I have come back from an aircraft maintenance company at a regional airport. They need an electric towbarless aircraft tug: a low vehicle that takes an aircraft's nose wheels on board and moves the aircraft on them. Towbars and their old diesel tractor no longer suit three crowded hangars. We expect to sell 20 a year.

**Aircraft.** Up to 90 t, with 10,000 kg on the nose gear. Starting the heaviest takes 37 kN on level concrete, and whatever holds the wheels must stand a 41 kN pull. Tyres run from 450 to 850 mm in diameter and from 500 to 850 mm across the pair. The gear may lean 8° to either side. The wheels must not climb out under braking or pushback, and steering must not overload the gear.

**Duty.** 22 kW of drive power, at least 1.2 m/s with the full load, and one hour of towing per charge. They want 80 V, like their forklifts, recharged within 14 hours from a 230 V, 16 A socket.

**Place.** Indoors and on the apron in rain, with electrics to IP54. Drain covers stand up to 20 mm proud. The tug must turn on the spot. Parked, it may be 3.8 m long and 3.0 m wide. Nothing may stand above 1.6 m with an aircraft on board. Their trailer takes 6 t.

**People.** One person moves the aircraft and has to see both wing tips. With a dead battery, two fitters with ordinary tools must free the aircraft and get the tug out of the way. Last year an oil leak closed a bay for a day, so they look hard at anything that can drip.

EN 12312-7 and EN 1915-1 apply. They will pay about €180,000, and a dearer tug loses to a second-hand tractor.

---

**What the numbers ask for**

The nose load is 10,000 × 9.81 = 98 kN. The tug must lift it, pull 37 kN with it and stay below 1.6 m. Sizes below are in millimetres unless marked; y runs from the tug's nose to its rear.

**1. Put the aircraft's weight on the driven wheels**

The nose wheels sit in a bay open to the rear, between two legs. Their centres come about 60 to 200 behind the middle of the driven wheels, so the whole nose load gives grip. A 41 kN pull then needs a friction of only 41/98 = 0.42, before the tug's own weight counts.

One wheel per side would carry up to (10,000 + 4,800)/2 = 7,400 kg. A solid wheel 200 wide and about as high as the 500 high legs is rated at 4,000 kg. So I use two per side, which carry 3,700 kg each at most at rest. At a full start the drives' torque shifts 2 × 2.6 / 0.54 = 10 kN from one to the other, so one carries up to 4,700 kg for some seconds. That is 700 kg too much for a width of 200, so the wheels are 510 × 250, rated at 5,000 kg. A rocker shares the load between them and swings ±4°. That lets one axle stand 2 × 270 × sin 4° = 38 above the other.

Two free castors carry the front. Even the whole tug on them would be 2,400 kg each, against 2,500 kg rated.

**2. Steer without a steering axle**

Running the two sides at different speeds turns the tug about its tandems. With up to 145 kN on the driven wheels and a friction of 0.7, scrubbing takes about 0.7 × 145 × 0.27 = 27 kNm. The drives give 41 × 1.23 = 50 kNm at their peak.

A turntable under the nose wheels would let the tug swing freely, but it adds a large slewing ring to a price that is already tight. The nose gear swivels anyway. Two strain sensors on the beam behind the tyres read the gear's twist, so that the controller can limit the steering.

**3. Four bought wheel drives**

Each drive has a 5.5 kW motor, a 58:1 planetary reducer, a brake and an encoder.

- Running pull: 4 × 1.3 kNm / 0.255 m = 20 kN.
- Starting pull: 4 × 2.6 / 0.255 = 41 kN.
- At 1.2 m/s: about 17 kN, against some 14 kN of rolling drag at 1.5% of the total weight.
- Holding: 4 × 32 Nm × 58 / 0.255 m = 29 kN.

**4. Lift straight up**

A cradle hinged at its front would need 98 × 1.15 m = 113 kNm with the smallest tyre, which stands furthest back, and it would tilt the wheels. A parallelogram with 260 links keeps the cradle level. It needs (98 + 15) × 0.26 = 29 kNm, with 15 kN for the moving parts.

Hydraulic rams would be compact, but a burst hose is exactly what this customer fears. Two 140 kN electric screw cylinders act on a lever of at least 161, which gives 45 kNm. The links swing 34° and lift by 2 × 260 × sin 17° = 152.

The links stand only 182 above each other, which costs force. Lowered, each lower link bears up to 98 × 1.15 / 0.148 / 2 = 381 kN from the nose load. Over two 60 × 50 bushes that is 63 MPa.

**5. Let the gear lean**

The cradle hangs on one hollow trunnion and rolls ±10°. The smallest tyre stands about 0.87 m behind the rear bush, which makes 85 kNm under the full nose load. A solid 80 pin would see 1,700 MPa. The trunnion, 179.7 outside and 100 inside, sees about 165 MPa. Two caged springs, each preloaded to about 5 kN, bring the cradle level again.

**6. Hold tyres from 450 to 850**

A sliding stop supports the tyres in front and a hinged gate behind. With the stop fully forward, their lips are 525 apart and a 450 tyre would fall through, so the stop travels 320.

The wedged tyres push the stop with up to (98 + 41 × cot 50°)/(cot 70° + cot 50°) = 110 kN. Its self-locking cylinder holds 160 kN, and its tube lies inside the trunnion.

The gate is a 100 × 150 × 12.5 hollow section. Its 10 kN cylinder has a lever of at least 72, so it gives 0.72 kNm to swing a gate of roughly 90 kg. A hook locks the free end. The hook's pivot lies in line with the pull, so towing doesn't open it.

Two arms on sliding carriages press bars onto the tyres, each with about 0.65 kNm / 0.716 m = 0.9 kN. The bars' inner ends pull out by 200 for narrow pairs.

**7. Welded plate, bored afterwards**

At 20 a year, castings would need patterns that never pay back. The chassis is laser-cut S355, mostly 12 to 25 thick, under a 5 mm folded skin. The wheels stand 385 outside each leg's inner wall. At 73 kN per side that twists the leg with 28 kNm, which a 50 thick yoke and a box tube lead forward. I estimate up to 290 MPa at the inside corners between legs and body. S355 would leave a factor of 1.2 to yield there, where 1.5 is usual, so the floor, the rear bulkheads and the legs' tops and inner walls are S460M, which leaves 440 / 290 = 1.5. The lift's bores are cut in line after welding, through ports in the outer walls.

**8. Energy that the price allows**

Twenty 8 V, 200 Ah lead-gel blocks make 80 V and 400 Ah, or 32 kWh. Lithium would be lighter but dearer, and the 6 t limit leaves room for lead. The blocks lie low on both sides, ahead of the driven wheels, where they help to keep the castors down.

**9. One person, outside**

A cab won't fit below 1.6 m and would hide a wing tip. The operator walks with a radio control. Four stop buttons, the radio stop, a safety edge and the switches of the brake releases feed a two-channel relay.

The cradle's harnesses hang in free loops that follow lift and roll. The arms' leads are coiled, for the carriages' 540 travel.

**Making**

- Chassis: laser-cut, welded, bored, painted.
- Lift, cradle, stop, gate, arms: mostly S355, laser-cut, turned or sawn, welded, bored, zinc-plated.
- Pins: 42CrMo4, turned and ground.
- Hatches and deck panels: aluminium, laser-cut, powder-coated.
- Bought: drives, wheels, castors, cylinders, wrapped bushes, batteries, cased electrics, lamps.

**Assembly and service**

1. Weld, bore and paint the chassis.
2. Bolt the drives into the rockers, pin these into the legs, fit wheels and castors.
3. Fit the electrics, then cranks, links and lift cylinders.
4. Build crossbeam, cradle, stop, gate and arms on the bench. Run this unit in from behind and pin it at four points.
5. Fit batteries, harness and covers, then proof-load.

For service, the lowered cradle comes off its four pins under the rear hatch. A crank and its cylinder then slide out to the rear.

**Check against the brief**

- 90 t, 37 kN start: to be tested. On level ground the drives give 41 kN, of which the tug's own rolling takes about 2. It will not start the full weight up a 1% slope, which adds about 9 kN and would need stronger drives; the apron's slope has to be asked of the buyer.
- 10,000 kg nose load: the lift's torque suffices, 45 kNm against 29. The wheels' rating of 5,000 kg suffices at a full start up to a tug of 6 t, which takes 16,000 / 4 + 1,000 = 5,000 kg. By estimate the chassis' inside corners keep a factor of 1.5 to yield, with nothing to spare, and S460M doesn't help the welds' fatigue. Both have to be worked out before release, then tested by proof load.
- 41 kN on the wheel holding: to be tested in the same way. The gate then bears (98 + 41 × cot 70°)/(cot 70° + cot 50°) = 94 kN, for which beam, post and hook must first be calculated.
- 22 kW and 80 V: met, by 4 × 5.5 kW and ten 8 V blocks in series. 1.2 m/s with the full load: to be tested, as the 14 kN of drag is assumed; the motors' speed allows 1.47 m/s.
- One hour: missed by estimate. With losses the drives draw about 300 A, so 400 Ah would last 1.33 h, but gel blocks give only about 60% at that rate, or 0.8 h. Each block must give 300 / 2 = 150 Ah within the hour, which costs weight and charging time, and needs longer battery bays, as the present ones are full.
- 14 h recharge: to be tested. 80% of the charge takes 10 h at 32 A, or 12.5 h with blocks of 150 / 0.6 = 250 Ah, before the current tapers. Their last 100 Ah would take over 3 h more, so from empty they would miss the 14 h. The hour's towing draws only 300 Ah, though, which takes 300 / 32 = 9.4 h plus losses and taper, so the larger blocks' charging curve has to be worked out.
- Pairs 500 to 850 wide: met. Stop and ramp are 950 wide, and the bars reach in to 378 from the middle, or 178 pulled out. Tyres 450 to 850: to be tested at both ends, where the stop's travel of 320 is nearly used up. Holding down is missed for tyres under 650: the bars don't reach them, and they rely on stop and gate. Arms have to be worked out whose bars press on all tyres from 450 to 850 and still clear them on the way in. Climbing out is to be tested.
- Steering load on the gear: to be tested.
- 8° lean: met with the cradle raised, 10°. Lowered, it stands too close to the ground to roll; whether gears lean at pick-up is a question for the buyer.
- 20 mm covers: met by the rockers, which take 38; to be tested for the 200 castor wheels. The lowered cradle clears the floor by only 3 under its skids, so wheels are picked up on flat ground. For a pick-up over a cover the controller still needs a second low stop, 20 higher, which leaves 132 of lift; to be tested with the gate open and a 450 tyre.
- Turning on the spot: to be tested under load.
- Size: met, against 3.8 m, 3.0 m and 1.6 m. 3.36 m long over the front load rings, 2.71 m wide over the driven wheels, which stand 45 outside the body's strips, 1.39 m high at full roll. Five larger blocks in a row add up to 5 × 182 × (250 / 200 − 1) = 228 to the length, which makes 3.6 m.
- 6 t: met by estimate, 4.8 t. That leaves 1.2 t for the open points, of which the larger blocks take about 20 × 39 kg × 0.25 = 0.2 t.
- IP54: met by each cased unit. Varnish and a splash cover would miss it for the lamp board, so this has a sealed case with sockets too. Not shown for wheel drives, cylinders and lamps, whose orders must specify it.
- One operator: to be tested in their hangars. The radio control lets the operator stand where both wing tips can be seen.
- Dead battery: every cylinder has a hand drive and two levers release the brakes; to be tested with two fitters.
- Drips: to be tested. There are no hydraulics, but the reducers' oil baths rely on their seals.
- EN 12312-7 and EN 1915-1: to be tested.
- Price: not costed; to be set against €180,000 before release. Lead-gel blocks, bought drives, plate weldments and no turntable serve it.

**Open points**

The model below has neither the larger blocks with their longer bays nor the reshaped arms yet, and its release waits for both and for the sums still owed above.

design.py (build123d, millimetres) builds the pieces and their assembly, and ends with product, the parts list, where each made piece names the folder of its shop programs. Its other words: bodies: what moves as one, the first standing still; joins: how the copies of a body hold; joints: a tree, each at 0 in the pose drawn; stops: copies that meet at the end of a range; loops: pins that close a linkage; couples: gears, screws, belts and cables; followers: pushed along until they touch; rolls: how it runs on the floor; springs: their two ends; cables: drawn only; order: each copy with the way it comes from, and how far; show: about six seconds of the product at work; along: threaded on before the wire is fixed; carries: the load of its use; yearly: how many are made in a year; spec: the ratings, loads, sizes and flows of such a product; drives: what moves each axis; tools: tool points with their payload. Part 1 of 5:

FILE: design.py
"""Electric towbarless aircraft tug for 90 t. The nose is at y = 0, the cradle opens toward +y;"left" is +x, as the tug drives."""
import math

from build123d import *


SIDES = (1, -1)
X, Y, Z = Vector(1, 0, 0), Vector(0, 1, 0), Vector(0, 0, 1)

# Plate thicknesses and fits
COVER_T, SKIN, DECK_T, THIN, LIGHT, PLATE, HEAVY = 3, 5, 6, 12, 15, 20, 25
CLEAR = {3: 3.2, 5: 5.8, 6: 6.6, 8: 9, 10: 11, 12: 13.5, 16: 17.5, 20: 21, 24: 26}  # ISO 273 clearance holes
PIN_UNDER = 0.05  # pins are ground so far under their H7 lugs; these are bored in line after welding, though each is programmed as a lone plate
TOOLING = 7  # holes that hold a wide plate down for boring and locate it in the welding jig
WELD_PLAY = 0.3  # cut holes over a hub that is welded in
BOX, BOX_R = (100, 150, 12.5), 20  # EN 10210 hollow section of the gate and the legs
END_PLAY, PLATE_PLAY, FRAME_PLAY = 0.5, 1, 1.5  # beside a turned hub, beside plate as rolled, and to the chassis' walls as welded (ISO 13920 B)
BUSH = {30: (34, 30), 40: (44, 40), 60: (65, 50), 70: (75, 40)}  # ISO 3547 wrapped bushes: seat, length
BUSH_FLANGE, SEAT_STOCK = (80, 2.5), 2  # the thrust flange of a 60 bush; a hub is turned so far under its seats, which are bored after welding
CLIP = {16: (15.2, 1, 1.1), 30: (28.6, 1.5, 1.6), 40: (37.5, 1.75, 1.85), 60: (57, 2, 2.15)}  # DIN 471: groove, ring, groove width
PIN_HEAD, PIN_TAIL = 5, 7
PIN_GROOVE, PIN_COLLAR, PULL_THREAD = (48, 5.5), 4, (12, 26)  # a lift pin's groove for its keeper, and the thread that draws it out

# Body; its corners lie on the inside of the skin
CLEARANCE = 90
FLOOR_TOP = CLEARANCE + PLATE
DECK_SLOPE, SKIN_R, PANEL_SINK = 4.5, 6, 11.2
NOSE_CREASE, NOSE_TOP = Vector(400, 5, 180), Vector(362, 126, 366)
CORNER_CREASE, CORNER_TOP_X = Vector(1066, 104, 226), 1010
SIDE_X, KINK_Y, BODY_END = 1300, 1410, 1900
DECK_END, DECK_EAR = 1755, (850, 1045)  # the deck's rear edge runs back to the body's end between these x
PANEL = [(458, 212), (953, 258), (1215, 1420), (1215, 1700), (458, 1700)]
DECK_WINDOW = [(518, 255), (922, 293), (1175, 1424), (1175, 1665), (518, 1665)]
PANEL_SEAM, PANEL_PITCH = [(486, 234), (938, 275), (1196, 1422), (1196, 1683), (486, 1683)], 250  # the line of its screws
PANEL_GASKET_T, PANEL_LIFT = 2, 1.7  # free and squeezed
HATCH_T, HATCH_GAP, HATCH_SEAMS = 4, 2, (126, 620, 1110, 1760)
LEDGE_X, LEDGE_Y, ROOF_Y = (335, 383), (142, 1755), (486, 1430)  # the ledge widens to roof the lift
HATCH_SCREW_X, HATCH_SCREW_Y, SPACER_D = 349, (660, 1070), 13
HANDLE_X, HANDLE_Y, HANDLE_SPAN, HANDLE_H = 324, (412, 885, 1448), 132, 52
HATCH_KNOB_Y = (512, 1160)
AERIAL_AT, BEACON_AT = (0, 898), (-224, 1422)
DIRECTION_LAMPS = [(0, 773), (0, 1023), (-125, 898), (125, 898)]
GREEN_AT, RED_AT = (-228, 878), (228, 878)
LAMP_STUD, BUTTON_HOLE = 12, 22.3  # IEC 60947-5-1 panel hole
HEAD_SLOTS, SIDE_SLOTS = (6, 38, 29, 42, 16), (3, 42, 30, 24, 8)  # count, pitch, width, height, lean
HEADLIGHT_SCREWS, SIDE_LIGHT_SCREWS = [(-95, -33), (95, -33)], [(-40, -24), (40, -24)]  # from outside, as no driver fits behind the lamps
STRIP_T, STRIP_Z, STRIP_START = 5, (126, 190), 205
BUFFER, BUFFER_AT, BUFFER_SCREWS = (170, 52, 32), (110, 148), [(-38, 0), (38, 0)]
RING_SEAT, RING_BOLT = 40, 24
NOSE_CAPS, SIDE_CAPS, SOCKET_THREAD = [(211, 58), (289, 58)], [(1592, 384), (1689, 384)], 32  # isolator and pendant socket; key switch and service socket
INLET_AT, INLET_TURN, INLET_WINDOW, INLET_BOLTS = (1192, 304), 28, 108, 150

# Chassis
SPINE_X, LIFT_CHEEK_X, BULKHEAD_Y, SPLASH_Y, FLOOR_END, FLOOR_NOTCH = 490, 280, 620, 1340, 1545, (264, 1500)
LEG_IN, LEG_OUT, LEG_START, LEG_END, TOP = 835, 1070, 715, 3135, 500
WALL_TOP = TOP - COVER_T - LIGHT
GUARD_END, LEG_SOLE_END, YOKE_Y, YOKE_T = 2085, 2140, 2535, 50
WELL_NOSE, LEG_ROOT_R = 190, 25  # a link's well in the floor reaches so far ahead of the crank's pivot; the leg top's inside corner, under the cross cover
DRAINS = [(250, 120), (250, 1322), (1010, 1740), (1190, 1780), (960, 2020)]
COVER_SCREWS = [(850, 1960), (852, 3020), (1045, 3095), (1045, 2590), (1215, 1935)]
CROSS_COVER_SCREWS = [(540, 1790), (540, 1855), (790, 1820)]
STOP_BUTTONS, MARKERS = [(1150, 2045), (905, 3085)], [(1040, 2150), (945, 2960)]  # the front marker is on the right only
TREAD = [(862, 1830), (1018, 1945), (1018, 2495), (862, 2495)]
HOOD_AT, HOOD_W, HOOD_FOOT, HOOD_FLANK, HOOD_ROOF, HOOD_SLOPE, HOOD_R = (892, 2505), 100, 32, 125, 90, 62, 6
SIDE_RING = Vector(1245, 1975, 432)  # its seat is flush with the ear above it, so that the link can stand up
CASTOR_X, CASTOR_Y, CASTOR_H, CASTOR_D, CASTOR_TRAIL, CASTOR_ROOM = 712, 255, 268, 200, 70, 200
CASTOR_BOLTS = [(x, y) for x in (-112, 112) for y in (-75, 75)]
GROMMET, POWER_SLOT, LEG_SLOT, TUBE_SLOT, CENTRE_SLOT = 30, (220, 44), (180, 50), (100, 62), (460, 90)
FRONT_WAY, POWER_WAY, LIFT_WAY, SIDE_WAY, BUTTON_WAY = (480, 345), (1110, 398), (1270, 345), (1640, 405), (2040, 345)  # cable ways, (y, z)
LEG_WAY, TUBE_WAY, CENTRE_WAY = (950, 345), (930, 432), (0, 310)  # cable ways, (x, z)
CRADLE_WAYS, BANK_WAYS, SPLASH_WAYS = [(809, 250), (809, 300)], [(560, 376), (1018, 376)], [(-230, 250), (0, 250)]
VENT, VENT_IN, VENT_OUT = (280, 46), (715, 230), (680, 440)  # 124 cm2 in and out of each battery bay, EN 62485-3
BORING_PORT, HAND_WAY, HAND_WAY_D = 50, (1202, 297), 64

# Tandems
TANDEM_Y, AXLE_HALF, TYRE_D, TYRE_W, RIM_D, TRACK = 2590, 270, 510, 250, 305, 2460
AXLE_Z = TYRE_D / 2
ROCKER_FACE, ROCKER_T, ROCKER_R, ROCKER_SWING, ROCKER_PIN, ROCKER_HUB = 1065, 40, 150, 4, 60, 100
ROCKER_BOSS, ROCKER_TAPER, ROCKER_BEVEL = (150, 57), 70, 12  # the hub swells where it is welded: 34 MPa from steering
RELEASE_AT, RELEASE_FOOT, RELEASE_PIVOT, RELEASE_SWING, RELEASE_WAY = (940, 200), (60, 100), 30, 90, -34  # the brakes' hand lever on the leg's end
ROCKER_TOOLING = [(x, y) for x in (-160, 160) for y in (-125, 125)]
DRIVE_SEAT, DRIVE_CIRCLE, DRIVE_BOLTS, DRIVE_RATIO = 200, 240, 8, 58
WHEEL_FACE, WHEEL_DISC, WHEEL_PILOT, STUD_CIRCLE, STUDS = 165, 10, 160, 205, 6  # DIN 74361 hub, 6 x M18 x 1.5

# Lift, as (y, z)
LIFT_X, LINK, LINK_RISE, LEVER, LEVER_LEAN, LIFT_PIN = 395, 260, 17, 198, 8, 60
CRANK_PIVOT, LINK_PIVOT, LIFT_ANCHOR = (1390, 335), (1480, 153), (740, 245)
LIFT_HUB, CRANK_BOSS, LINK_BOSS, LINK_EYE, LEVER_EYE, LINK_T, BEAM_CHEEK_T = 90, 70, 60, 52, 48, 30, 50
CRANK_EYE, EYE_NOSE = 62, 22  # the pulled eyes, to EN 1993-1-8; a link bears 280 kN raised and 380 kN lowered, on two bushes at each end
LIFT_MOTOR, LIFT_PLUG, LIFT_HAND = 114, (172, 400), 448  # a lift cylinder's motor, socket and hand drive, from its rear pin
BEAM_Y, BEAM_Z = (1785, 1905), (170, 478)
ROLL_Z, ROLL, TRUNNION_D, TRUNNION_BORE, TRUNNION_Y = 325, 10, 180, 100, (1575, 2075)
HOUSING_D, HOUSING_Y, ROLL_SEAT, ROLL_BUSH_L, ROLL_FLANGE = 230, (1585.5, 1919.5), 200, 60, 10
TRUNNION_CIRCLE, TRUNNION_SCREWS, TRUNNION_TAP, TRUNNION_PLAY, ROLL_PRESS, ROLL_FLANGE_D = 140, 6, 36, 0.3, 0.08, 226
ROLL_STOCK, ROLL_HEEL, GREASE_AT = 1, 125, 180  # the nipple's place counts from the housing's rear end
KEEPER, KEEPER_TURN = 56, 155  # from a lift pin to the screw that keeps it; at the links' tips it stands where a straight driver passes the springs
SPRING_X, SPRING_D, SPRING_WIRE, SPRING_COILS, SPRING_FREE, SPRING_L = 200, 94, 15, 7.5, 248, 210  # caged at 5.3 kN; wire EN 10270-2 FDSiCr, ends ground, shot-peened and preset
SPRING_PILOT, SPRING_CAP, SPRING_TRAVEL, SPRING_BOLT, SPRING_TAP, NOSE_R = 60, (10, 55), 38, (20, 180), 36, 15
SPRING_CAP_D = 88

# Cradle
CRADLE_X, CRADLE_Y, CRADLE_BOTTOM, FRONT_BEAM_END = 620, (1930, 3035), 165, 2065
RAIL_X, RAIL_W, RAIL_Y = 690, 180, (2000, 3310)
SILL_TOP, RAIL_UNDER = CRADLE_BOTTOM + PLATE, TOP - HEAVY
SKID_AT, SKID, SKID_SCREWS, SKID_SINK = (745, 2975), (140, 56, 10), [(0, -40), (0, 40)], 17.4
RIB_Y, TAB_REACH, TAB_PIN, FORK = 2385, 45, 16, 32
JUNCTION_AT, STOP_WAY = (2220, 400), (2095, 400)
SAFETY_EDGE, SAFETY_EDGE_Y = (1600, 14, 30), 1918
ROD_X, ROD_Z, ROD_D, SLEEVE_D, SLEEVE_L, STOP_TRAVEL = 525, 260, 70, 100, 200, 320
ROD_UNDER, ROD_CAP_SCREWS = 0.2, [(0, -50), (0, 50)]  # the rods float so far in their seats and bushes
STOP_Y, STOP_Z, STOP_SCREW_WAY = 2125, (CRADLE_BOTTOM + THIN, 432), 36
STOP_FLANGE, STOP_GEARBOX = 20, (110, 65)  # the stop cylinder's flange, and its gearbox's diameter and middle
SCOOP_W, SCOOP_Y, SCOOP_LEGS, SCOOP_SLOPES, SCOOP_R = 2 * ROD_X - SLEEVE_D, 2195, (192, 150), (70, 35), 40
SCOOP_RIBS, STOP_LAMP = (25, 260, SCOOP_W / 2 - LIGHT), (230, 2168)
GATE_AT, GATE_HALF, GATE_PIN, GATE_BOSS, GATE_EAR = (-640, 3090), 570, 40, 80, 52
GATE_Z, GATE_LEVER, GATE_SWING, GATE_ANCHOR_X = 250, 104, 90, -725
RAMP_TOE, RAMP_L, RAMP_SLOPE, RAMP_RIBS = (2925, 170), 178, 50, range(58, 460, 130)
LATCH_Y, LATCH_SWING, LATCH_PIN, POST_D, HOOK_TOP = 2920, 25, 40, 60, 90
GAUGE, GAUGE_X, GAUGE_SCREWS = (94, 26, 14), 280, [(-36, 0), (36, 0)]

# Hold-downs; with the carriages back, the bars meet tyres of 650 to 850
ARM_PIVOT, ARM_L, ARM_LEAN, ARM_SWING, ARM_PIN, ARM_HUB = (2685, 586), 716, 24, 64, 30, 56
ARM_INSIDE, ARM_CHEEK, ARM_TOP, ARM_HALF, ARM_HEEL = 80, 10, 679, 32, (40, 66)
ARM_ANCHOR, ARM_KNOB, ARM_SLOT, ARM_BACK_FROM = 530, 652, (66, 595), 260
BAR_D, BAR_WALL, BAR_X = 70, 5, (378, 750)
BAR_PULL, BAR_STEP, BAR_PLAY, BUTTON_AT, BUTTON_D, BUTTON_SEAT = 200, 100, 1.2, 335, 12, (16, 32)  # the pull-out for narrow wheel pairs
BUTTON_DOME, BUTTON_SINK, KEY_AT, KEYWAY = 5, 20, 60, (6.4, 5)
CARRIAGE_Y, CARRIAGE_TRAVEL, CARRIAGE_TAB_Y, CARRIAGE_FORK, CARRIAGE_NOTCH = (2390, 2770), 540, 2590, (46, 2555), (10, 2745)
GRIP_AT, GRIP_D, GRIP_SPAN, GRIP_H, GRIP_R = (74, 2455), 10, 110, 45, 20
CARRIAGE_TAB_H, CABLE_AT, INDEX_AT, INDEX_PITCH, INDEX_PIN = 24, (24, 2640), (70, 2545), 60, 12
SLIDE_T, RAIL_STOP_X = 2, -65
GIB_W, GIB_LIP, GIB_H, GIB_GAP, GIB_TAP, GIB_SCREW_Y = 20, 10, 40, HEAVY + 2 * SLIDE_T + PLATE_PLAY, 20, range(2415, 2746, 110)

# Small cylinders: diameter; from the rear pin, the end of motor and gears and the end of the tube; length of the rod
SMALL = {"Arm": (60, 235, 400, 200), "Gate": (76, 250, 510, 325), "Latch": (44, 170, 370, 250)}
FORK_DEPTH, CYLINDER_PLUG, HAND_DRIVE = 52, (12, 150, 22), 60

# Batteries and electrics
BLOCK, BLOCK_ROWS, BLOCK_GAP, POLE_X, POLE_H = (260, 182, 265), 5, 6, 90, 14
TRAY_X, TRAY_Y, TRAY_W, TRAY_L, TRAY_LIP, TRAY_R = (650, 928), 1150, 272, 1010, 50, 4
TIE_Y, STRAP_W, PAD_T, PAD_SQUEEZED, PAD_R, LINER = (-493, 493), 80, 10, 7, 5, (30, 4)
HEAT_PLATE, HEAT_PLATE_Y, HEAT_PLATE_SCREWS = (540, 670, 10), 988, [(-255, 668), (255, 668), (0, 1000), (0, 1300)]
UNIT_FOOT, UNIT_EAR, PLUG_H = 4, 16, 12
UNITS = {  # case sizes; places on the floor of the front bay or on the heat plate; rows of sockets, each from right to left
    "Charger": ((220, 300, 110), [(-205, 318)], [["mains", "minus", "interlock", "plus"]]),
    "Mains breaker": ((80, 110, 90), [(265, 425)], [["out", "in"]]),
    "Main fuse": ((240, 90, 60), [(150, 295)], [["main", "precharge", "converter", "charger", "right bank", "left bank"]]),
    "Precharge unit": ((80, 60, 45), [(10, 195)], [["coil", "out", "in"]]),
    "Contactor": ((90, 80, 95), [(140, 440), (-10, 440)], [["A1", "A2"], ["coil"]]),
    "Radio receiver": ((130, 90, 60), [(-150, 715)], [["aerial", "CAN", "stop"]]),
    "Controller": ((210, 100, 50), [(-140, 820)], [["supply", "receiver", "interlock", "right pin", "left pin", "pendant", "lamps", "relay"],
                                                   ["right scanner", "right cradle", "right inverters", "drivers", "left inverters", "left cradle", "left scanner", "service"]]),
    "Safety relay": ((210, 100, 70), [(140, 820)], [["controller", "receiver", "supply", "precharge", "contactor 2", "contactor 1", "drivers"],
                                                    ["right button 1", "right button 2", "edge", "right inverters", "left inverters", "left button 2", "left button 1", "reset"]]),
    "Converter": ((210, 110, 70), [(-140, 935)], [["controller", "minus", "key", "plus", "lamps", "relay"]]),
    "Cylinder driver": ((210, 110, 70), [(140, 935)], [["CAN", "right lift", "plus", "minus", "left lift", "STO"], ["right cradle", "stop", "left cradle"]]),
    "Bus bar": ((470, 120, 45), [(0, 1072)], [
        ["+ right 2", "+ right 1", "+ right lift", "+ feed", "+ precharge", "+ cylinders", "+ left lift", "+ left 1", "+ left 2"],
        ["- right 2", "- right 1", "- converter", "- right lift", "- right bank", "- charger", "- left bank", "- left lift", "- cylinders", "- left 1", "- left 2"]]),
    "Lift driver": ((200, 130, 80), [(145, 1254), (-145, 1254)], [["plus", "minus", "motor", "link"]]),
}
INVERTER, INVERTER_AT, JUNCTION, JUNCTION_ROW = (200, 170, 85), [(635, 210), (940, 210)], (150, 80, 60), ["lamps or sensors", "signal", "harness", "arm", "gate or latch"]
BANK_FUSE, BANK_FUSE_AT, EARTH_AT = (130, 50, 60), (740, 500), (310, 215)
ISOLATOR, ISOLATOR_STUDS = (90, 80, 60), [(x, y) for y in (-20, 20) for x in (24, -24)]
BOARD, BOARD_R, BOARD_AT, BOARD_HOLES, STANDOFF = (120, 70, 1.6), 3, (100, 715), [(x, y) for x in (-55, 55) for y in (-30, 30)], 10
BOARD_COVER = (136, 86, 30)
OUTPUT_X, OUTPUT_Y, SUPPLY_X, INPUT_X, INPUT_Y = [12 * k - 42 for k in range(8)], 26, -40, 10, -26  # the board's sockets

S355, S460, S235, ALLOY, ALUMINIUM = "structural steel S355", "structural steel S460M", "mild steel S235", "alloy steel 42CrMo4", "aluminium 5052-H32"
BLACK, ZINC, RED, AMBER = "#232526 paint", "zinc steel", "#d8281e", "#f26a2e plastic"
PIECES, PLACES = {}, {}


def made(name, material, finish, places, **more):
    PIECES[name] = {"folder": name.lower().replace(" ", "_").replace("-", "_"), "material": material, "finish": finish, **more}
    PLACES[name] = places


def bought(name, sold_as, material, finish, grams, places, **more):
    PIECES[name] = {"bought": sold_as, "material": material, "finish": finish, "grams": grams, **more}
    PLACES[name] = places


def standard(name, size, places, **more):
    PIECES[name] = {"bought": size, **more}
    PLACES[name] = places


def placed(piece, name):
    return [place * piece for place in PLACES[name]]


def thread(male, d, pitch, z0, z1, at=(0, 0)):
    return {"male": male, "d": d, "pitch": pitch, "from": [*at, z0], "to": [*at, z1]}


# Places

def polar(length, angle, start=(0, 0)):
    return (start[0] + length * math.cos(math.radians(angle)), start[1] + length * math.sin(math.radians(angle)))


def circle_of(d, count, first=0, centre=(0, 0)):
    return [polar(d / 2, first + 360 * k / count, centre) for k in range(count)]


def spaced_round(corners, pitch):
    """Points round a polygon, evenly spaced on each side and at most pitch apart."""
    sides = [(a, b, math.ceil(math.dist(a, b) / pitch)) for a, b in zip(corners, [*corners[1:], corners[0]])]
    return [(round(a[0] + (b[0] - a[0]) * k / n), round(a[1] + (b[1] - a[1]) * k / n)) for a, b, n in sides for k in range(n)]


def shifted(points, by):
    return [(x + by[0], y + by[1]) for x, y in points]


def other_side(v):
    return Vector(-v.X, v.Y, v.Z)


def both_halves(points):
    return [*points, *[(-x, y) for x, y in reversed(points)]]


def lengthwise(x, y=0, z=0):
    """An upright plate whose sketch is (y, z), thick toward +x."""
    return Plane((x, y, z), Y, X).location


def crosswise(y, x=0, z=0):
    """An upright plate whose sketch is (x, z), thick toward the nose."""
    return Plane((x, y, z), X, -Y).location


def pointing(at, way):
    return Plane(at, z_dir=way).location


def flipped_pair(places, t):
    """A flat piece on the left, and the same turned over on the right."""
    planes = [Plane(place) for place in places]
    return [*places, *[Plane(other_side(p.origin + p.z_dir * t), other_side(p.x_dir), -other_side(p.z_dir)).location for p in planes]]


def opposite(place):
    p = Plane(place)
    return Plane(other_side(p.origin), -other_side(p.x_dir), other_side(p.z_dir)).location


def pair(*places):
    return [*places, *map(opposite, places)]


def on(places, points, z=0, turn=Location()):
    return [place * Pos(x, y, z) * turn for place in places for x, y in points]


def aimed(tail, head, pin):
    """A cylinder with its rear pin at tail, pointing at head."""
    way = (head - tail).normalized()
    return Plane(tail, pin.cross(way), way).location


def flat(plane, points):
    return [tuple(plane.to_local_coords(Vector(p)))[:2] for p in points]


def spots(places):
    return [place.position for place in places]


OVER, CENTRE = Rot(180, 0, 0), [(0, 0)]
UP = (Align.CENTER, Align.CENTER, Align.MIN)


# Features

def outline(points, r=0, mode=Mode.ADD):
    area = sum(a[0] * b[1] - b[0] * a[1] for a, b in zip(points, [*points[1:], points[0]]))
    face = Face(Wire.make_polygon(points if area > 0 else points[::-1]))
    add(face.fillet_2d(r, face.vertices()) if r else face, mode=mode)


def patch(xs, ys, r=0, mode=Mode.ADD):
    outline([(xs[0], ys[0]), (xs[1], ys[0]), (xs[1], ys[1]), (xs[0], ys[1])], r, mode)


def holes(points, d):
    with Locations(*points):
        Circle(d / 2, mode=Mode.SUBTRACT)


def slot(at, length, width, angle=0):
    with Locations(at):
        SlotOverall(length, width, rotation=angle, mode=Mode.SUBTRACT)


def strap(a, ra, b, rb):
    """Two round ends and the tangents between them."""
    way = math.degrees(math.atan2(b[1] - a[1], b[0] - a[0]))
    spread = math.degrees(math.acos((ra - rb) / math.dist(a, b)))
    a1, a2, b1, b2 = (polar(r, way + s * spread, c) for c, r in ((a, ra), (b, rb)) for s in SIDES)
    add(Face(Wire([Edge.make_three_point_arc(a1, polar(-ra, way, a), a2), Edge.make_line(a2, b2), Edge.make_three_point_arc(b2, polar(rb, way, b), b1), Edge.make_line(b1, a1)])))


def lug(reach, r, foot):
    """An eye of radius r at the origin on a straight foot, reach below it."""
    touch = math.degrees(math.acos(r / math.hypot(foot / 2, reach)) - math.atan2(reach, foot / 2))
    a, b = polar(r, touch), polar(r, 180 - touch)
    add(Face(Wire([Edge.make_three_point_arc(a, (0, r), b), *Wire.make_polygon([b, (-foot / 2, -reach), (foot / 2, -reach), a], close=False).edges()])))


def turned(profile, mode=Mode.ADD):
    """A body of revolution about z from (diameter, z) corners."""
    revolve(Face(Wire.make_polygon([(d / 2, 0, z) for d, z in profile])), Axis.Z, mode=mode)


def rounds(d, z0, z1, points=CENTRE, mode=Mode.ADD):
    with Locations(*[(x, y, z0) for x, y in points]):
        Cylinder(d / 2, z1 - z0, align=UP, mode=mode)


def bores(d, z0, z1, points=CENTRE):
    rounds(d, z0, z1, points, Mode.SUBTRACT)


def block(w, d, z0, z1, at=(0, 0), mode=Mode.ADD):
    with Locations((*at, z0)):
        Box(w, d, z1 - z0, align=UP, mode=mode)


def hexagon(flats, z0, z1, at=(0, 0), mode=Mode.ADD):
    corners = [(x, y, z0) for x, y in circle_of(flats / math.cos(math.radians(30)), 6, 0, at)]
    extrude(Face(Wire.make_polygon(corners)), z1 - z0, dir=Z, mode=mode)


def cross_round(d, width, z=0, mode=Mode.ADD):
    with Locations((0, 0, z)):
        Cylinder(d / 2, width, rotation=(90, 0, 0), mode=mode)


def folded(t, r, panels, lengths, angles):
    """Sheet bent about lines along x. Each panel's y counts from the corner before it, on the underside; a positive angle folds up."""
    backs = [(r + t * (angle > 0)) * math.tan(math.radians(abs(angle)) / 2) for angle in angles]
    spans = list(zip([-3000, *backs], [*(length - back for length, back in zip(lengths, backs)), 3000]))
    faces = [(panel & Pos(0, (lo + hi) / 2) * Rectangle(6000, hi - lo)).face() for panel, (lo, hi) in zip(panels, spans)]
    place = Location()
    with BuildPart() as piece:
        for k, face in enumerate(faces):
            extrude(place * face, t, dir=Plane(place).z_dir)
            if k < len(angles):
                ends = [[v.X for v in f.vertices() if abs(v.Y - y) < 1e-4] for f, y in ((face, spans[k][1]), (faces[k + 1], spans[k + 1][0]))]
                x0, x1, y = max(map(min, ends)), min(map(max, ends)), spans[k][1]
                edge = Face(Wire.make_polygon([(x0, y, 0), (x1, y, 0), (x1, y, t), (x0, y, t)]))
                axis = Axis((0, y, t + r), X) if angles[k] > 0 else Axis((0, y, -r), -X)
                add(place * Solid.revolve(edge, abs(angles[k]), axis))
                place *= Pos(0, lengths[k]) * Rot(angles[k], 0, 0)
    return piece.part


def hat(width, r, legs, bends, screws, d):
    """A hat section with the same screw holes in both feet."""
    sheets = []
    for length, drilled in zip([*legs, legs[0]], (screws, [], [], [], [(x, legs[0] - y) for x, y in screws])):
        with BuildSketch() as sheet:
            patch((-width / 2, width / 2), (0, length))
            if drilled:
                holes(drilled, d)
        sheets.append(sheet.sketch)
    return folded(COVER_T, r, sheets, legs, bends)


def hub(d, bore, length):
    # A turned sleeve with a lead-in at each end
    with BuildPart() as piece:
        turned([(bore + 2, 0), (d - 2, 0), (d, 1), (d, length - 1), (d - 2, length), (bore + 2, length), (bore, length - 1), (bore, 1)])
    return piece.part


def bush_seats(seat, depth, length):
    for end, way in ((0, 1), (length, -1)):
        turned([(0, end), (seat + 1, end), (seat, end + way * 0.5), (seat, end + way * depth), (0, end + way * depth)], Mode.SUBTRACT)


def seated_hub(d, bush, length):
    # A hub with a seat and a shoulder for a bush at each end
    with BuildPart() as piece:
        add(hub(d, bush[0] - SEAT_STOCK, length))
        bush_seats(*bush, length)
    return piece.part


def hollow_section(length):
    with BuildPart() as piece:
        depth, height, wall = BOX
        with BuildSketch():
            RectangleRounded(depth, height, BOX_R)
            RectangleRounded(depth - 2 * wall, height - 2 * wall, BOX_R - wall, mode=Mode.SUBTRACT)
        extrude(amount=length / 2, both=True)
    return piece.part


def pin_head_d(d):
    return d + (10 if d > TAB_PIN else 6)


def headed_pin(d, grip):
    # The head bears on z = 0; a DIN 471 circlip sits just past the grip
    with BuildPart() as piece:
        groove, _, width = CLIP[d]
        shank, start, end = d - PIN_UNDER, grip + END_PLAY, grip + END_PLAY + PIN_TAIL
        turned([(0, -PIN_HEAD), (pin_head_d(d), -PIN_HEAD), (pin_head_d(d), 0), (shank, 0), (shank, start), (groove, start), (groove, start + width),
                (shank, start + width), (shank, end - 1), (shank - 2, end), (0, end)])
    return piece.part


def kept_pin(grip):
    # Goes in from z = 0; a keeper sits in its groove, so that it is fitted and drawn from one side
    with BuildPart() as piece:
        (groove, width), shank = PIN_GROOVE, LIFT_PIN - PIN_UNDER
        end = -width - PIN_COLLAR
        turned([(0, end), (shank, end), (shank, -width), (groove, -width), (groove, 0), (shank, 0), (shank, grip - 3), (shank - 6, grip), (0, grip)])
        bores(PULL_THREAD[0], end, end + PULL_THREAD[1])
    return piece.part


def circlip(d):
    with BuildPart() as piece:
        groove, t, _ = CLIP[d]
        with BuildSketch():
            with Locations((0, 0.02 * d)):
                Circle(groove / 2 + 0.07 * d + 1)
            patch((-0.17 * d, 0.17 * d), (-groove / 2 - 0.1 * d - 2, 0))
            holes(CENTRE, groove)
            patch((-0.06 * d, 0.06 * d), (-d, 0), mode=Mode.SUBTRACT)
        extrude(amount=t)
    return piece.part


def clips(pins, grip):
    return on(PLACES[pins], CENTRE, grip + END_PLAY)


def wrapped_bush(d):
    with BuildPart() as piece:
        seat, length = BUSH[d]
        turned([(d + 1, 0), (seat - 0.8, 0), (seat, 1), (seat, length - 1), (seat - 0.8, length), (d + 1, length), (d, length - 0.5), (d, 0.5)])
    return piece.part


def flanged_bush(d):
    with BuildPart() as piece:
        (seat, length), (flange, t) = BUSH[d], BUSH_FLANGE
        turned([(d + 3, -t), (flange, -t), (flange, 0), (seat, 0), (seat, length - t - 1), (seat - 0.8, length - t), (d, length - t), (d, 1.5 - t)])
    return piece.part


def bushes(hubs, length):
    return [place * end for place in PLACES[hubs] for end in (Location(), Pos(0, 0, length) * OVER)]


def cap_screw(d, length):
    # ISO 4762
    with BuildPart() as piece:
        head, key = {3: (5.5, 2.5), 6: (10, 5), 8: (13, 6), 16: (24, 14), 20: (30, 17)}[d]
        turned([(0, -length), (d - 1, -length), (d, 0.5 - length), (d, 0), (head, 0), (head, 0.9 * d), (0.88 * head, d), (0, d)])
        hexagon(key, 0.45 * d, d, mode=Mode.SUBTRACT)
    return piece.part


def button_screw(length, d=6):
    # ISO 7380
    with BuildPart() as piece:
        head, height, key = {6: (10.5, 3.3, 4), 8: (14, 4.4, 5)}[d]
        dome = [(head * across, height * up) for across, up in ((1, 0), (1, 0.15), (0.9, 0.4), (0.7, 0.72), (0.45, 1), (0, 1))]
        turned([(0, -length), (d - 1.2, -length), (d, 0.6 - length), (d, 0), *dome])
        hexagon(key, 0.2 * d, height, mode=Mode.SUBTRACT)
    return piece.part


def hexagon_nut(d, flats, height):
    with BuildPart() as piece:
        hexagon(flats, 0, height)
        bores(d, 0, height)
    return piece.part


# ---- Skin: nose, corners, sides, decks and hatches

def deck_z(y):
    """Height of the deck's underside."""
    return NOSE_TOP.Z + (y - NOSE_TOP.Y) * math.tan(math.radians(DECK_SLOPE))


def under_deck(x, y):
    return Vector(x, y, deck_z(y))


def foot(v):
    return Vector(v.X, v.Y, CLEARANCE)


def face_through(a, b, c):
    return Plane(a, b - a, (b - a).cross(c - a))


DECK = Plane(Pos(0, 0, deck_z(0)) * Rot(DECK_SLOPE, 0, 0))
DECK_TOP, HATCH_UNDER = DECK.offset(DECK_T).location, DECK.offset(DECK_T - HATCH_T).location
NOSE_LOW = Plane((0, NOSE_CREASE.Y, NOSE_CREASE.Z), X, -Y)
NOSE_HIGH = face_through(NOSE_LOW.origin, NOSE_CREASE, NOSE_TOP)
CORNER_LOW, CORNER_HIGH = (face_through(NOSE_CREASE, CORNER_CREASE, third) for third in (NOSE_CREASE + Z, NOSE_TOP))
BROW = CORNER_HIGH.z_dir.cross(DECK.z_dir)
CORNER_TOP = NOSE_TOP + BROW * ((CORNER_TOP_X - NOSE_TOP.X) / BROW.X)
KINK_TOP, END_TOP = under_deck(SIDE_X, KINK_Y), under_deck(SIDE_X, BODY_END)
FACET = face_through(CORNER_CREASE, KINK_TOP, CORNER_TOP)
CORNER_FOOT = Vector(CORNER_CREASE.X, CORNER_CREASE.Y, 0)
FLANK = face_through(CORNER_FOOT, Vector(SIDE_X, KINK_Y, 0), CORNER_CREASE)
BOW = Plane(CORNER_FOOT, Z.cross(CORNER_LOW.z_dir), CORNER_LOW.z_dir)
SIDE_FRONT, SIDE_REAR = Plane(KINK_TOP, -Z, FLANK.z_dir), Plane(KINK_TOP, -Z, X)
HEADLIGHT_AT = Plane(CORNER_TOP, CORNER_TOP - NOSE_TOP, CORNER_HIGH.z_dir).location * Pos(-128, -42)
SIDE_LIGHT_AT = Plane(CORNER_TOP, KINK_TOP - CORNER_TOP, FACET.z_dir).location * Pos(76, -36)
FRONT_RING_AT = CORNER_HIGH.location * Pos(50, 155) * Rot(0, 0, -9)
FRONT_BUFFER_AT, SIDE_BUFFER_AT = BOW.location * Pos(-BUFFER_AT[0], BUFFER_AT[1], SKIN), FLANK.location * Pos(*BUFFER_AT, SKIN)
INLET = FLANK.location * Pos(*INLET_AT) * Rot(0, 0, INLET_TURN)
INLET_HOLES = [(s * INLET_BOLTS / 2, t * INLET_BOLTS / 2) for s in SIDES for t in SIDES]
SIDE_CAP_AT = [pointing((SIDE_X, *at), X) for at in SIDE_CAPS]
NOSE_CAP_AT = on([NOSE_HIGH.location], NOSE_CAPS)
PANEL_SCREWS, PANEL_UNDER = spaced_round(PANEL_SEAM, PANEL_PITCH), DECK_TOP * Pos(0, 0, PANEL_LIFT)


def light_slots(count, pitch, width, height, lean, play=0):
    w, h = width / 2 - play, height / 2 - play
    slant = lean * h / height
    return [shifted([(-w - slant, -h), (w - slant, -h), (w + slant, h), (slant - w, h)], ((k - (count - 1) / 2) * pitch, 0)) for k in range(count)]


def seen_on(plane, place, points):
    return flat(plane, spots(on([place], points)))


def crease(first_plane, second_plane):
    return -first_plane.z_dir.get_angle(second_plane.z_dir)


def creased(first, second, first_plane, second_plane):
    return folded(SKIN, SKIN_R, [first.sketch, second.sketch], [0], [crease(first_plane, second_plane)])


def make_nose():
    with BuildSketch() as low:
        outline(both_halves(flat(NOSE_LOW, [foot(NOSE_CREASE), NOSE_CREASE])))
    with BuildSketch() as high:
        outline(both_halves(flat(NOSE_HIGH, [NOSE_CREASE, NOSE_TOP])))
        holes(NOSE_CAPS, SOCKET_THREAD + 0.5)
    return creased(low, high, NOSE_LOW, NOSE_HIGH)


def make_left_corner():
    gap = CORNER_LOW.x_dir * 0.15  # root gap of the corner welds
    with BuildSketch() as low:
        outline(flat(CORNER_LOW, [foot(NOSE_CREASE) + gap, foot(CORNER_CREASE) - gap, CORNER_CREASE - gap, NOSE_CREASE + gap]))
        holes(seen_on(CORNER_LOW, FRONT_BUFFER_AT, BUFFER_SCREWS), CLEAR[6])
    with BuildSketch() as high:
        outline(flat(CORNER_HIGH, [NOSE_CREASE + gap, CORNER_CREASE - gap, CORNER_TOP - gap, NOSE_TOP + gap]))
        for window in light_slots(*HEAD_SLOTS):
            outline(seen_on(CORNER_HIGH, HEADLIGHT_AT, window), 2, Mode.SUBTRACT)
        holes(seen_on(CORNER_HIGH, HEADLIGHT_AT, HEADLIGHT_SCREWS), CLEAR[6])
        holes(seen_on(CORNER_HIGH, FRONT_RING_AT, CENTRE), CLEAR[RING_BOLT])
    return creased(low, high, CORNER_LOW, CORNER_HIGH)


def make_right_corner():
    return mirror(make_left_corner(), Plane.YZ)


def side_sheet(inlet):
    with BuildSketch() as front:
        outline(flat(SIDE_FRONT, [foot(CORNER_CREASE), foot(KINK_TOP), KINK_TOP, CORNER_CREASE]))
        holes(seen_on(SIDE_FRONT, SIDE_BUFFER_AT, BUFFER_SCREWS), CLEAR[6])
        if inlet:
            outline(seen_on(SIDE_FRONT, INLET, circle_of(INLET_WINDOW * math.sqrt(2), 4, 45)), 8, Mode.SUBTRACT)
            holes(seen_on(SIDE_FRONT, INLET, INLET_HOLES), CLEAR[6])
    with BuildSketch() as rear:
        outline(flat(SIDE_REAR, [foot(KINK_TOP), foot(END_TOP), END_TOP, KINK_TOP]))
        if inlet:
            holes(flat(SIDE_REAR, spots(SIDE_CAP_AT)), SOCKET_THREAD + 0.5)
    return creased(front, rear, SIDE_FRONT, SIDE_REAR)


def make_left_side():
    return side_sheet(inlet=True)


def make_right_side():
    return mirror(side_sheet(inlet=False), Plane.YZ)


def make_side_facet():
    with BuildPart() as piece:
        with BuildSketch():
            tip = [KINK_TOP + (corner - KINK_TOP).normalized() * 25 for corner in (CORNER_CREASE, CORNER_TOP)]  # the weld fills the point
            outline(flat(FACET, [CORNER_CREASE, *tip, CORNER_TOP]))
            for window in light_slots(*SIDE_SLOTS):
                outline(seen_on(FACET, SIDE_LIGHT_AT, window), 2, Mode.SUBTRACT)
            holes(seen_on(FACET, SIDE_LIGHT_AT, SIDE_LIGHT_SCREWS), CLEAR[6])
        extrude(amount=SKIN)
    return piece.part


def make_side_deck():
    with BuildPart() as piece:
        with BuildSketch():
            rear = [under_deck(DECK_EAR[1], BODY_END), under_deck(DECK_EAR[0], DECK_END), under_deck(NOSE_TOP.X, DECK_END)]
            outline(flat(DECK, [NOSE_TOP, CORNER_TOP, KINK_TOP, END_TOP, *rear]))
            outline(DECK_WINDOW, 10, Mode.SUBTRACT)
            holes(PANEL_SCREWS, 5)
        extrude(amount=DECK_T)
    return piece.part


made("Nose", S235, BLACK, [NOSE_LOW.location])
made("Left corner", S235, BLACK, [CORNER_LOW.location])
made("Right corner", S235, BLACK, [opposite(CORNER_LOW.location)])
made("Left side", S235, BLACK, [SIDE_FRONT.location])
made("Right side", S235, BLACK, [opposite(SIDE_FRONT.location)])
made("Side facet", S235, BLACK, flipped_pair([FACET.location], SKIN))
made("Side deck", S235, BLACK, flipped_pair([DECK.location], DECK_T))


def make_left_deck_panel():
    # Battery cover with a non-slip coat
    with BuildPart() as piece:
        with BuildSketch():
            outline(PANEL, 6)
        extrude(amount=SKIN)
        with Locations(*[(x, y, SKIN) for x, y in PANEL_SCREWS]):
            CounterSinkHole(CLEAR[5] / 2, PANEL_SINK / 2, counter_sink_angle=90)
    return piece.part


def make_right_deck_panel():
    return mirror(make_left_deck_panel(), Plane.YZ)


def make_panel_gasket():
    # Keeps the rain off the batteries
    with BuildPart() as piece:
        with BuildSketch():
            outline(PANEL, 6)
            outline(DECK_WINDOW, 10, Mode.SUBTRACT)
            holes(PANEL_SCREWS, CLEAR[5])
        extrude(amount=PANEL_GASKET_T)
    return piece.part


def make_panel_screw():
    # ISO 10642
    with BuildPart() as piece:
        turned([(0, -12), (4, -12), (5, -11.5), (5, -3.1), (PANEL_SINK, 0), (0, 0)])
        hexagon(3, -2, 0, mode=Mode.SUBTRACT)
    return piece.part


made("Left deck panel", ALUMINIUM, "#77787a paint", [PANEL_UNDER])
made("Right deck panel", ALUMINIUM, "#77787a paint", [PANEL_UNDER])
made("Panel gasket", "rubber EPDM", "black rubber", flipped_pair([DECK_TOP], PANEL_GASKET_T))
standard("Panel screw, nylon patch", "ISO10642 M5x12", pair(*on([PANEL_UNDER], PANEL_SCREWS, SKIN)), finish="stainless steel")

HANDLE_FEET = [(0, s * HANDLE_SPAN / 2) for s in SIDES]
HATCH_SCREWS = [(HATCH_SCREW_X, y) for y in HATCH_SCREW_Y]
HATCH_LAMPS = [*DIRECTION_LAMPS, GREEN_AT, RED_AT, AERIAL_AT]


def hatch(k, drilled):
    with BuildPart() as piece:
        with BuildSketch():
            half = NOSE_TOP.X - HATCH_GAP
            patch((-half, half), (HATCH_SEAMS[k] + HATCH_GAP / 2, HATCH_SEAMS[k + 1] - HATCH_GAP / 2), 3)
            holes(both_halves(shifted(HANDLE_FEET, (HANDLE_X, HANDLE_Y[k]))), CLEAR[6])
            for points, screw in drilled:
                holes(points, CLEAR[screw])
        extrude(amount=HATCH_T)
    return piece.part


def make_front_hatch():
    return hatch(0, [([(0, HATCH_KNOB_Y[0])], 12)])


def make_middle_hatch():
    return hatch(1, [(HATCH_LAMPS, LAMP_STUD), (both_halves(HATCH_SCREWS), 6)])


def make_rear_hatch():
    return hatch(2, [([(0, HATCH_KNOB_Y[1])], 12), ([BEACON_AT], LAMP_STUD)])


def make_hatch_ledge():
    # Carries the hatches, and closes lift cheek, floor, spine wall and deck to a box
    with BuildPart() as piece:
        with BuildSketch():
            patch(LEDGE_X, LEDGE_Y, 2)
            outline([(LEDGE_X[0], ROOF_Y[0]), (LIFT_CHEEK_X, ROOF_Y[0]), (LIFT_CHEEK_X, ROOF_Y[1]), (LEDGE_X[0], ROOF_Y[1] + LEDGE_X[0] - LIFT_CHEEK_X)])
            holes(HATCH_SCREWS, 6)
            holes([at for y in HANDLE_Y for at in shifted(HANDLE_FEET, (HANDLE_X, y)) if ROOF_Y[0] < at[1] < ROOF_Y[1]], 16)  # room for the handles' screws
        extrude(amount=DECK_T)
    return piece.part


def make_hatch_gasket():
    # Squeezed by a third
    with BuildPart() as piece:
        with BuildSketch():
            patch((LEDGE_X[0] + 1, NOSE_TOP.X - HATCH_GAP), LEDGE_Y, 1)
            holes(HATCH_SCREWS, SPACER_D + 1)
        extrude(amount=3)
    return piece.part


def make_hatch_spacer():
    # The middle hatch's screws clamp through it
    with BuildPart() as piece:
        with BuildSketch():
            Circle(SPACER_D / 2)
            holes(CENTRE, CLEAR[6])
        extrude(amount=DECK_T - HATCH_T)
    return piece.part


def make_seam_ledge():
    # Under a seam between two hatches, and on the splash wall
    with BuildPart() as piece:
        with BuildSketch():
            Rectangle(2 * LIFT_CHEEK_X, 36)
        extrude(amount=DECK_T)
    return piece.part


def make_seam_gasket():
    # Squeezed by a third
    with BuildPart() as piece:
        with BuildSketch():
            RectangleRounded(2 * LEDGE_X[0] + 2, 30, 1)
        extrude(amount=3)
    return piece.part


def make_hatch_bar():
    # Takes the hatch knob's stud
    with BuildPart() as piece:
        with BuildSketch():
            Rectangle(2 * LIFT_CHEEK_X, 50)
            holes(CENTRE, 12)
        extrude(amount=THIN)
    return piece.part


made("Front hatch", ALUMINIUM, "#4d4e50 paint", [HATCH_UNDER])
made("Middle hatch", ALUMINIUM, "#4d4e50 paint", [HATCH_UNDER])
made("Rear hatch", ALUMINIUM, "#4d4e50 paint", [HATCH_UNDER])
made("Hatch ledge", S235, BLACK, flipped_pair([DECK.offset(-DECK_T).location], DECK_T))
made("Hatch gasket", "foam", "black foam", flipped_pair([DECK.location], 3))
SEAMS = [(0, y) for y in (*HATCH_SEAMS[1:3], SPLASH_Y + DECK_T)]
made("Seam ledge", S235, BLACK, on([DECK.location], SEAMS, -DECK_T))
made("Seam gasket", "foam", "black foam", on([DECK.location], SEAMS))
made("Hatch spacer", "stainless steel 304", "stainless steel", on([DECK.location], both_halves(HATCH_SCREWS)))
made("Hatch bar", S355, BLACK, on([HATCH_UNDER], [(0, y) for y in HATCH_KNOB_Y], -THIN))

LEG_FACE = LEG_OUT + PLATE
LEG_EDGE = [(DECK_EAR[0] - 1, DECK_END + 1), (DECK_EAR[1] - 1, BODY_END + 1), (SIDE_RING.X, BODY_END + 1), (SIDE_RING.X, GUARD_END), (LEG_FACE + 30, GUARD_END),
            (LEG_FACE + 5, GUARD_END + 60), (LEG_FACE + 5, LEG_END), (LEG_IN, LEG_END)]

HOOD_LEGS, HOOD_BENDS = [HOOD_FOOT, HOOD_FLANK, HOOD_ROOF, HOOD_FLANK], [HOOD_SLOPE, -HOOD_SLOPE, -HOOD_SLOPE, HOOD_SLOPE]
HOOD_RUN, HOOD_H = polar(HOOD_FLANK, HOOD_SLOPE)
HOOD_L = 2 * (HOOD_FOOT + HOOD_RUN) + HOOD_ROOF
HOOD_HOLES = both_halves([(32, 12)])
HOOD_SCREWS = shifted([*HOOD_HOLES, *[(x, HOOD_L - y) for x, y in HOOD_HOLES]], HOOD_AT)
SENSOR_AT = (HOOD_AT[0], HOOD_AT[1] + HOOD_L / 2)


def leg_cover(markers):
    # Bright top of a leg, with the ear that guards the front tyre
    with BuildPart() as piece:
        with BuildSketch():
            outline([*LEG_EDGE, (LEG_IN, DECK_END + 1)], 4)
            holes(COVER_SCREWS + HOOD_SCREWS, CLEAR[6])
            holes(STOP_BUTTONS, BUTTON_HOLE)
            holes([*markers, SENSOR_AT], CLEAR[LAMP_STUD])
        extrude(amount=COVER_T)
    return piece.part


def make_left_leg_cover():
    return leg_cover(MARKERS[1:])


def make_right_leg_cover():
    return leg_cover(MARKERS)


def make_cross_cover():
    with BuildPart() as piece:
        with BuildSketch():
            patch((1 - LEG_IN, LEG_IN - 1), (DECK_END + 1, SAFETY_EDGE_Y + SAFETY_EDGE[1] / 2), 3)
            holes(both_halves(CROSS_COVER_SCREWS), CLEAR[6])
        extrude(amount=COVER_T)
    return piece.part


def make_safety_edge():
    # Stops the lift before the crossbeam closes on a foot or a hand
    with BuildPart() as piece:
        block(*SAFETY_EDGE[:2], -SAFETY_EDGE[2], 0)
        fillet(piece.edges().filter_by(Axis.X).group_by(Axis.Z)[0], 6)
    return piece.part


def make_leg_tread():
    # Non-slip mat
    with BuildPart() as piece:
        with BuildSketch():
            outline(TREAD, 6)
        extrude(amount=2)
    return piece.part


def make_sensor_hood():
    return hat(HOOD_W, HOOD_R, HOOD_LEGS, HOOD_BENDS, HOOD_HOLES, CLEAR[6])


def make_hood_side():
    # The hood is open toward the cradle
    with BuildPart() as piece:
        with BuildSketch():
            outline(both_halves([(HOOD_ROOF / 2 + HOOD_RUN + COVER_T, 0), (HOOD_ROOF / 2 + COVER_T / 2, HOOD_H + COVER_T)]), HOOD_R)
        extrude(amount=COVER_T)
    return piece.part


def make_hood_screw():
    return button_screw(16)


def make_cover_screw():
    return button_screw(12)


def make_hatch_screw():
    return button_screw(12)


COVER_UNDER, COVER_TOP = Pos(0, 0, TOP - COVER_T), Pos(0, 0, TOP)
made("Left leg cover", "stainless steel 304", "stainless steel", [COVER_UNDER])
made("Right leg cover", "stainless steel 304", "stainless steel", flipped_pair([COVER_UNDER], COVER_T)[1:])
made("Cross cover", "stainless steel 304", "stainless steel", [COVER_UNDER])
bought("Safety edge", "self-adhesive safety edge 14 x 30 x 1600, 24 V, 8.2 kilohm, ISO 13856-2", "rubber EPDM", "black rubber", 450, [Pos(0, SAFETY_EDGE_Y) * COVER_UNDER])
standard("Cover screw, thread lock", "ISO7380 M6x12", pair(*on([COVER_TOP], COVER_SCREWS + CROSS_COVER_SCREWS)), finish="stainless steel")
made("Leg tread", "rubber EPDM", "#77787a rubber", flipped_pair([COVER_TOP], 2))
made("Sensor hood", "stainless steel 304", "stainless steel", pair(Pos(*HOOD_AT, TOP)))
made("Hood side", "stainless steel 304", "stainless steel", pair(lengthwise(HOOD_AT[0] + HOOD_W / 2, SENSOR_AT[1], TOP)))
standard("Hood screw, thread lock", "ISO7380 M6x16", pair(*on([COVER_TOP], HOOD_SCREWS, COVER_T)), finish="stainless steel")
standard("Hatch screw, nylon patch", "ISO7380 M6x12", pair(*on([DECK_TOP], HATCH_SCREWS)), finish="black zinc flake")

# ---- Fittings on the skin


def make_front_strip():
    with BuildPart() as piece:
        with BuildSketch():
            inner = 8 - (foot(CORNER_CREASE) - foot(NOSE_CREASE)).length
            outline([(-STRIP_START, STRIP_Z[0]), (-STRIP_START, STRIP_Z[1]), (inner, STRIP_Z[0] + 28), (inner, STRIP_Z[0])], 5)
        extrude(amount=STRIP_T)
    return piece.part


def make_side_strip():
    with BuildPart() as piece:
        with BuildSketch():
            patch((STRIP_START, (foot(KINK_TOP) - foot(CORNER_CREASE)).length - 1), STRIP_Z, 2)
        extrude(amount=STRIP_T)
    return piece.part


def make_rear_strip():
    with BuildPart() as piece:
        with BuildSketch():
            patch((KINK_Y + 1, BODY_END - 4), STRIP_Z, 2)
        extrude(amount=STRIP_T)
    return piece.part


def make_corner_buffer():
    with BuildPart() as piece:
        length, width, height = BUFFER
        with BuildSketch(Plane.XZ):
            outline(both_halves([(length / 2, 0), (length / 2, 10), (length / 2 - 28, height)]))
        extrude(amount=width / 2, both=True)
        fillet(piece.edges().filter_by_position(Axis.Z, 1, height), 6)
        bores(CLEAR[6], 0, height, BUFFER_SCREWS)
        bores(20, 6, height, BUFFER_SCREWS)
    return piece.part


def make_buffer_pad():
    # Takes a buffer's screws behind the skin
    with BuildPart() as piece:
        with BuildSketch():
            RectangleRounded(110, 34, 4)
            holes(BUFFER_SCREWS, 6)
        extrude(amount=THIN)
    return piece.part


def make_buffer_screw():
    return button_screw(20)


made("Front strip", "rubber EPDM", RED + " rubber", flipped_pair([BOW.offset(SKIN).location], STRIP_T))
made("Side strip", "rubber EPDM", RED + " rubber", flipped_pair([FLANK.offset(SKIN).location], STRIP_T))
made("Rear strip", "rubber EPDM", RED + " rubber", flipped_pair([lengthwise(SIDE_X + SKIN)], STRIP_T))
bought("Corner buffer", "polyurethane bump stop 170 x 52 x 32 on a steel insert", "polyurethane on steel", "#3a3b3d plastic", 520, pair(FRONT_BUFFER_AT, SIDE_BUFFER_AT))
made("Buffer pad", S235, BLACK, on(PLACES["Corner buffer"], CENTRE, -SKIN - THIN))
standard("Buffer screw, nylon patch", "ISO7380 M6x20", on(PLACES["Corner buffer"], BUFFER_SCREWS, 6), finish="black zinc flake")

def make_load_ring():
    # Bolt-on lifting point: a forged bracket and its long link, folded down
    with BuildPart() as piece:
        with BuildSketch():
            strap((0, 0), 33, (0, -50), 27)
        extrude(amount=RING_SEAT)
        fillet(piece.edges().group_by(Axis.Z)[-1], 6)
        with BuildLine(Plane.XY.offset(24)) as link:
            FilletPolyline(*both_halves([(36, -50), (36, -190)]), radius=30, close=True)
        with BuildSketch(Plane(link.wire() @ 0, z_dir=link.wire() % 0)):
            Circle(11)
        sweep(path=link.wire())
        bores(CLEAR[RING_BOLT], 0, RING_SEAT)
    return piece.part


def make_ring_bolt():
    # ISO 4017
    with BuildPart() as piece:
        turned([(0, -70), (22.8, -70), (RING_BOLT, -69.4), (RING_BOLT, 0), (0, 0)])
        hexagon(36, 0, 15)
    return piece.part


def make_ring_boss():
    # Behind each front load ring
    with BuildPart() as piece:
        with BuildSketch():
            RectangleRounded(84, 76, 8)
            holes(CENTRE, RING_BOLT)
        extrude(amount=HEAVY)
    return piece.part


def make_ring_bracket():
    with BuildPart() as piece:
        with BuildSketch():
            outline([(BODY_END, WALL_TOP), (BODY_END, 330), (SIDE_RING.Y + 55, 385), (SIDE_RING.Y + 55, WALL_TOP)])
            holes([(SIDE_RING.Y, SIDE_RING.Z)], RING_BOLT)
        extrude(amount=HEAVY)
    return piece.part


bought("Load ring", "bolt-on load ring M24, 4 t", "forged steel", RED + " paint", 2400, pair(FRONT_RING_AT * Pos(0, 0, SKIN), lengthwise(*SIDE_RING)))
bought("Ring bolt", "hexagon bolt M24 x 70, grade 10.9", "steel", ZINC, 380, on(PLACES["Load ring"], CENTRE, RING_SEAT), threads=[thread(True, RING_BOLT, 3, 0, -70)])
made("Ring boss", S355, BLACK, pair(FRONT_RING_AT * Pos(0, 0, -HEAVY)))
made("Ring bracket", S355, BLACK, flipped_pair([lengthwise(SIDE_RING.X - HEAVY)], HEAVY))


def slotted_lamp(slots, screws):
    # An LED module behind the skin; its lenses stand in the slots
    with BuildPart() as piece:
        count, pitch, _, height, _ = slots
        block(count * pitch + 6, height + 24, -12, 0, (0, -9))
        with BuildSketch():
            for lens in light_slots(*slots, play=0.6):
                outline(lens, 2)
        extrude(amount=SKIN)
        bores(6, -10, 0, screws)
    return piece.part


def make_left_headlight():
    return slotted_lamp(HEAD_SLOTS, HEADLIGHT_SCREWS)


def make_right_headlight():
    return mirror(make_left_headlight(), Plane.YZ)


def make_left_side_light():
    return slotted_lamp(SIDE_SLOTS, SIDE_LIGHT_SCREWS)


def make_right_side_light():
    return mirror(make_left_side_light(), Plane.YZ)


def make_light_screw():
    return button_screw(12)


HEADLIGHT_THREADS, SIDE_LIGHT_THREADS = ([thread(False, 6, 1, 0, -10, at) for at in screws] for screws in (HEADLIGHT_SCREWS, SIDE_LIGHT_SCREWS))
bought("Left headlight", "LED headlight module 24 V 18 W, left", "aluminium housing", "white plastic", 320, [HEADLIGHT_AT], threads=HEADLIGHT_THREADS)
bought("Right headlight", "LED headlight module 24 V 18 W, right", "aluminium housing", "white plastic", 320, [opposite(HEADLIGHT_AT)], threads=HEADLIGHT_THREADS)
bought("Left side light", "LED side light module 24 V 3 W, left", "aluminium housing", "white plastic", 120, [SIDE_LIGHT_AT], threads=SIDE_LIGHT_THREADS)
bought("Right side light", "LED side light module 24 V 3 W, right", "aluminium housing", "white plastic", 120, [opposite(SIDE_LIGHT_AT)], threads=SIDE_LIGHT_THREADS)
standard("Light screw, nylon patch", "ISO7380 M6x12", pair(*on([HEADLIGHT_AT], HEADLIGHT_SCREWS, SKIN), *on([SIDE_LIGHT_AT], SIDE_LIGHT_SCREWS, SKIN)), finish="black zinc flake")


def make_charging_inlet():
    with BuildPart() as piece:
        with BuildSketch():
            RectangleRounded(INLET_BOLTS + 26, INLET_BOLTS + 26, 13)
            holes(INLET_HOLES, 6)
        extrude(amount=-10)
        turned([(0, -45), (70, -45), (84, -10), (64, -10), (64, 2), (58, 5), (0, 5)])
    return piece.part


def make_inlet_screw():
    return button_screw(12)


bought("Charging inlet", "IEC 60309 flush inlet 230 V 16 A with cap, M6 brass inserts", "PA6", "#101010 plastic", 600, [INLET], threads=[thread(False, 6, 1, 0, -10, at) for at in INLET_HOLES])
standard("Inlet screw, nylon patch", "ISO7380 M6x12", on([INLET], INLET_HOLES, SKIN), finish="stainless steel")

SOCKET_L, CAP_PROFILE = 22, [(70, 0), (70, 8), (62, 13), (0, 15)]


def make_panel_socket():
    # One for the wired pendant, one for service; each under a screw cap
    with BuildPart() as piece:
        turned([(0, -SOCKET_L), (SOCKET_THREAD - 2, -SOCKET_L), (SOCKET_THREAD, 1 - SOCKET_L), (SOCKET_THREAD, 0), *CAP_PROFILE])
    return piece.part


def make_key_switch():
    return make_panel_socket()


def make_isolator():
    # Behind the nose, with a pole for each bank
    with BuildPart() as piece:
        w, d, h = ISOLATOR
        with BuildSketch():
            RectangleRounded(w, d, 10)
        extrude(amount=-h)
        rounds(22, -h - 20, -h, ISOLATOR_STUDS)
        rounds(SOCKET_THREAD, 0, SKIN + 9)
    return piece.part


def make_isolator_knob():
    # Turned by hand from outside; its collar clamps the isolator to the nose
    with BuildPart() as piece:
        turned([(0, 10), (SOCKET_THREAD, 10), (SOCKET_THREAD, 0), *CAP_PROFILE])
        bores(12, 3, 15, circle_of(77, 10))
    return piece.part


def make_socket_nut():
    return hexagon_nut(SOCKET_THREAD, 41, 7)


SOCKET_NECK, MAIN_SWITCH = [thread(True, SOCKET_THREAD, 1.5, 0, -SOCKET_L)], "two-pole battery isolating switch 80 V 2 x 300 A for a panel, covered studs, IP67"
bought("Panel socket", "panel connector M32 x 1.5 with screw cap, 7 poles, IP67", "PA6", "#232526 plastic", 70, on([NOSE_CAP_AT[1], SIDE_CAP_AT[1]], CENTRE, SKIN), threads=SOCKET_NECK)
bought("Key switch", "key switch M32 x 1.5 with weather cap, off - on - reset, 80 V 1 A, IP67", "PA6", "#232526 plastic", 90, on(SIDE_CAP_AT[:1], CENTRE, SKIN), threads=SOCKET_NECK)
bought("Isolator", MAIN_SWITCH, "PA6", "#141414 plastic", 850, NOSE_CAP_AT[:1], threads=[thread(True, SOCKET_THREAD, 1.5, 0, SKIN + 9)])
bought("Isolator knob", "knob with collar nut M32 x 1.5 for the isolator", "PA6", "#232526 plastic", 50, on(NOSE_CAP_AT[:1], CENTRE, SKIN), threads=[thread(False, SOCKET_THREAD, 1.5, 0, 10)])
bought("Socket nut", "panel nut M32 x 1.5", "PA6", "grey plastic", 7, on([NOSE_CAP_AT[1], *SIDE_CAP_AT], CENTRE, 0, OVER), threads=[thread(False, SOCKET_THREAD, 1.5, 0, 7)])
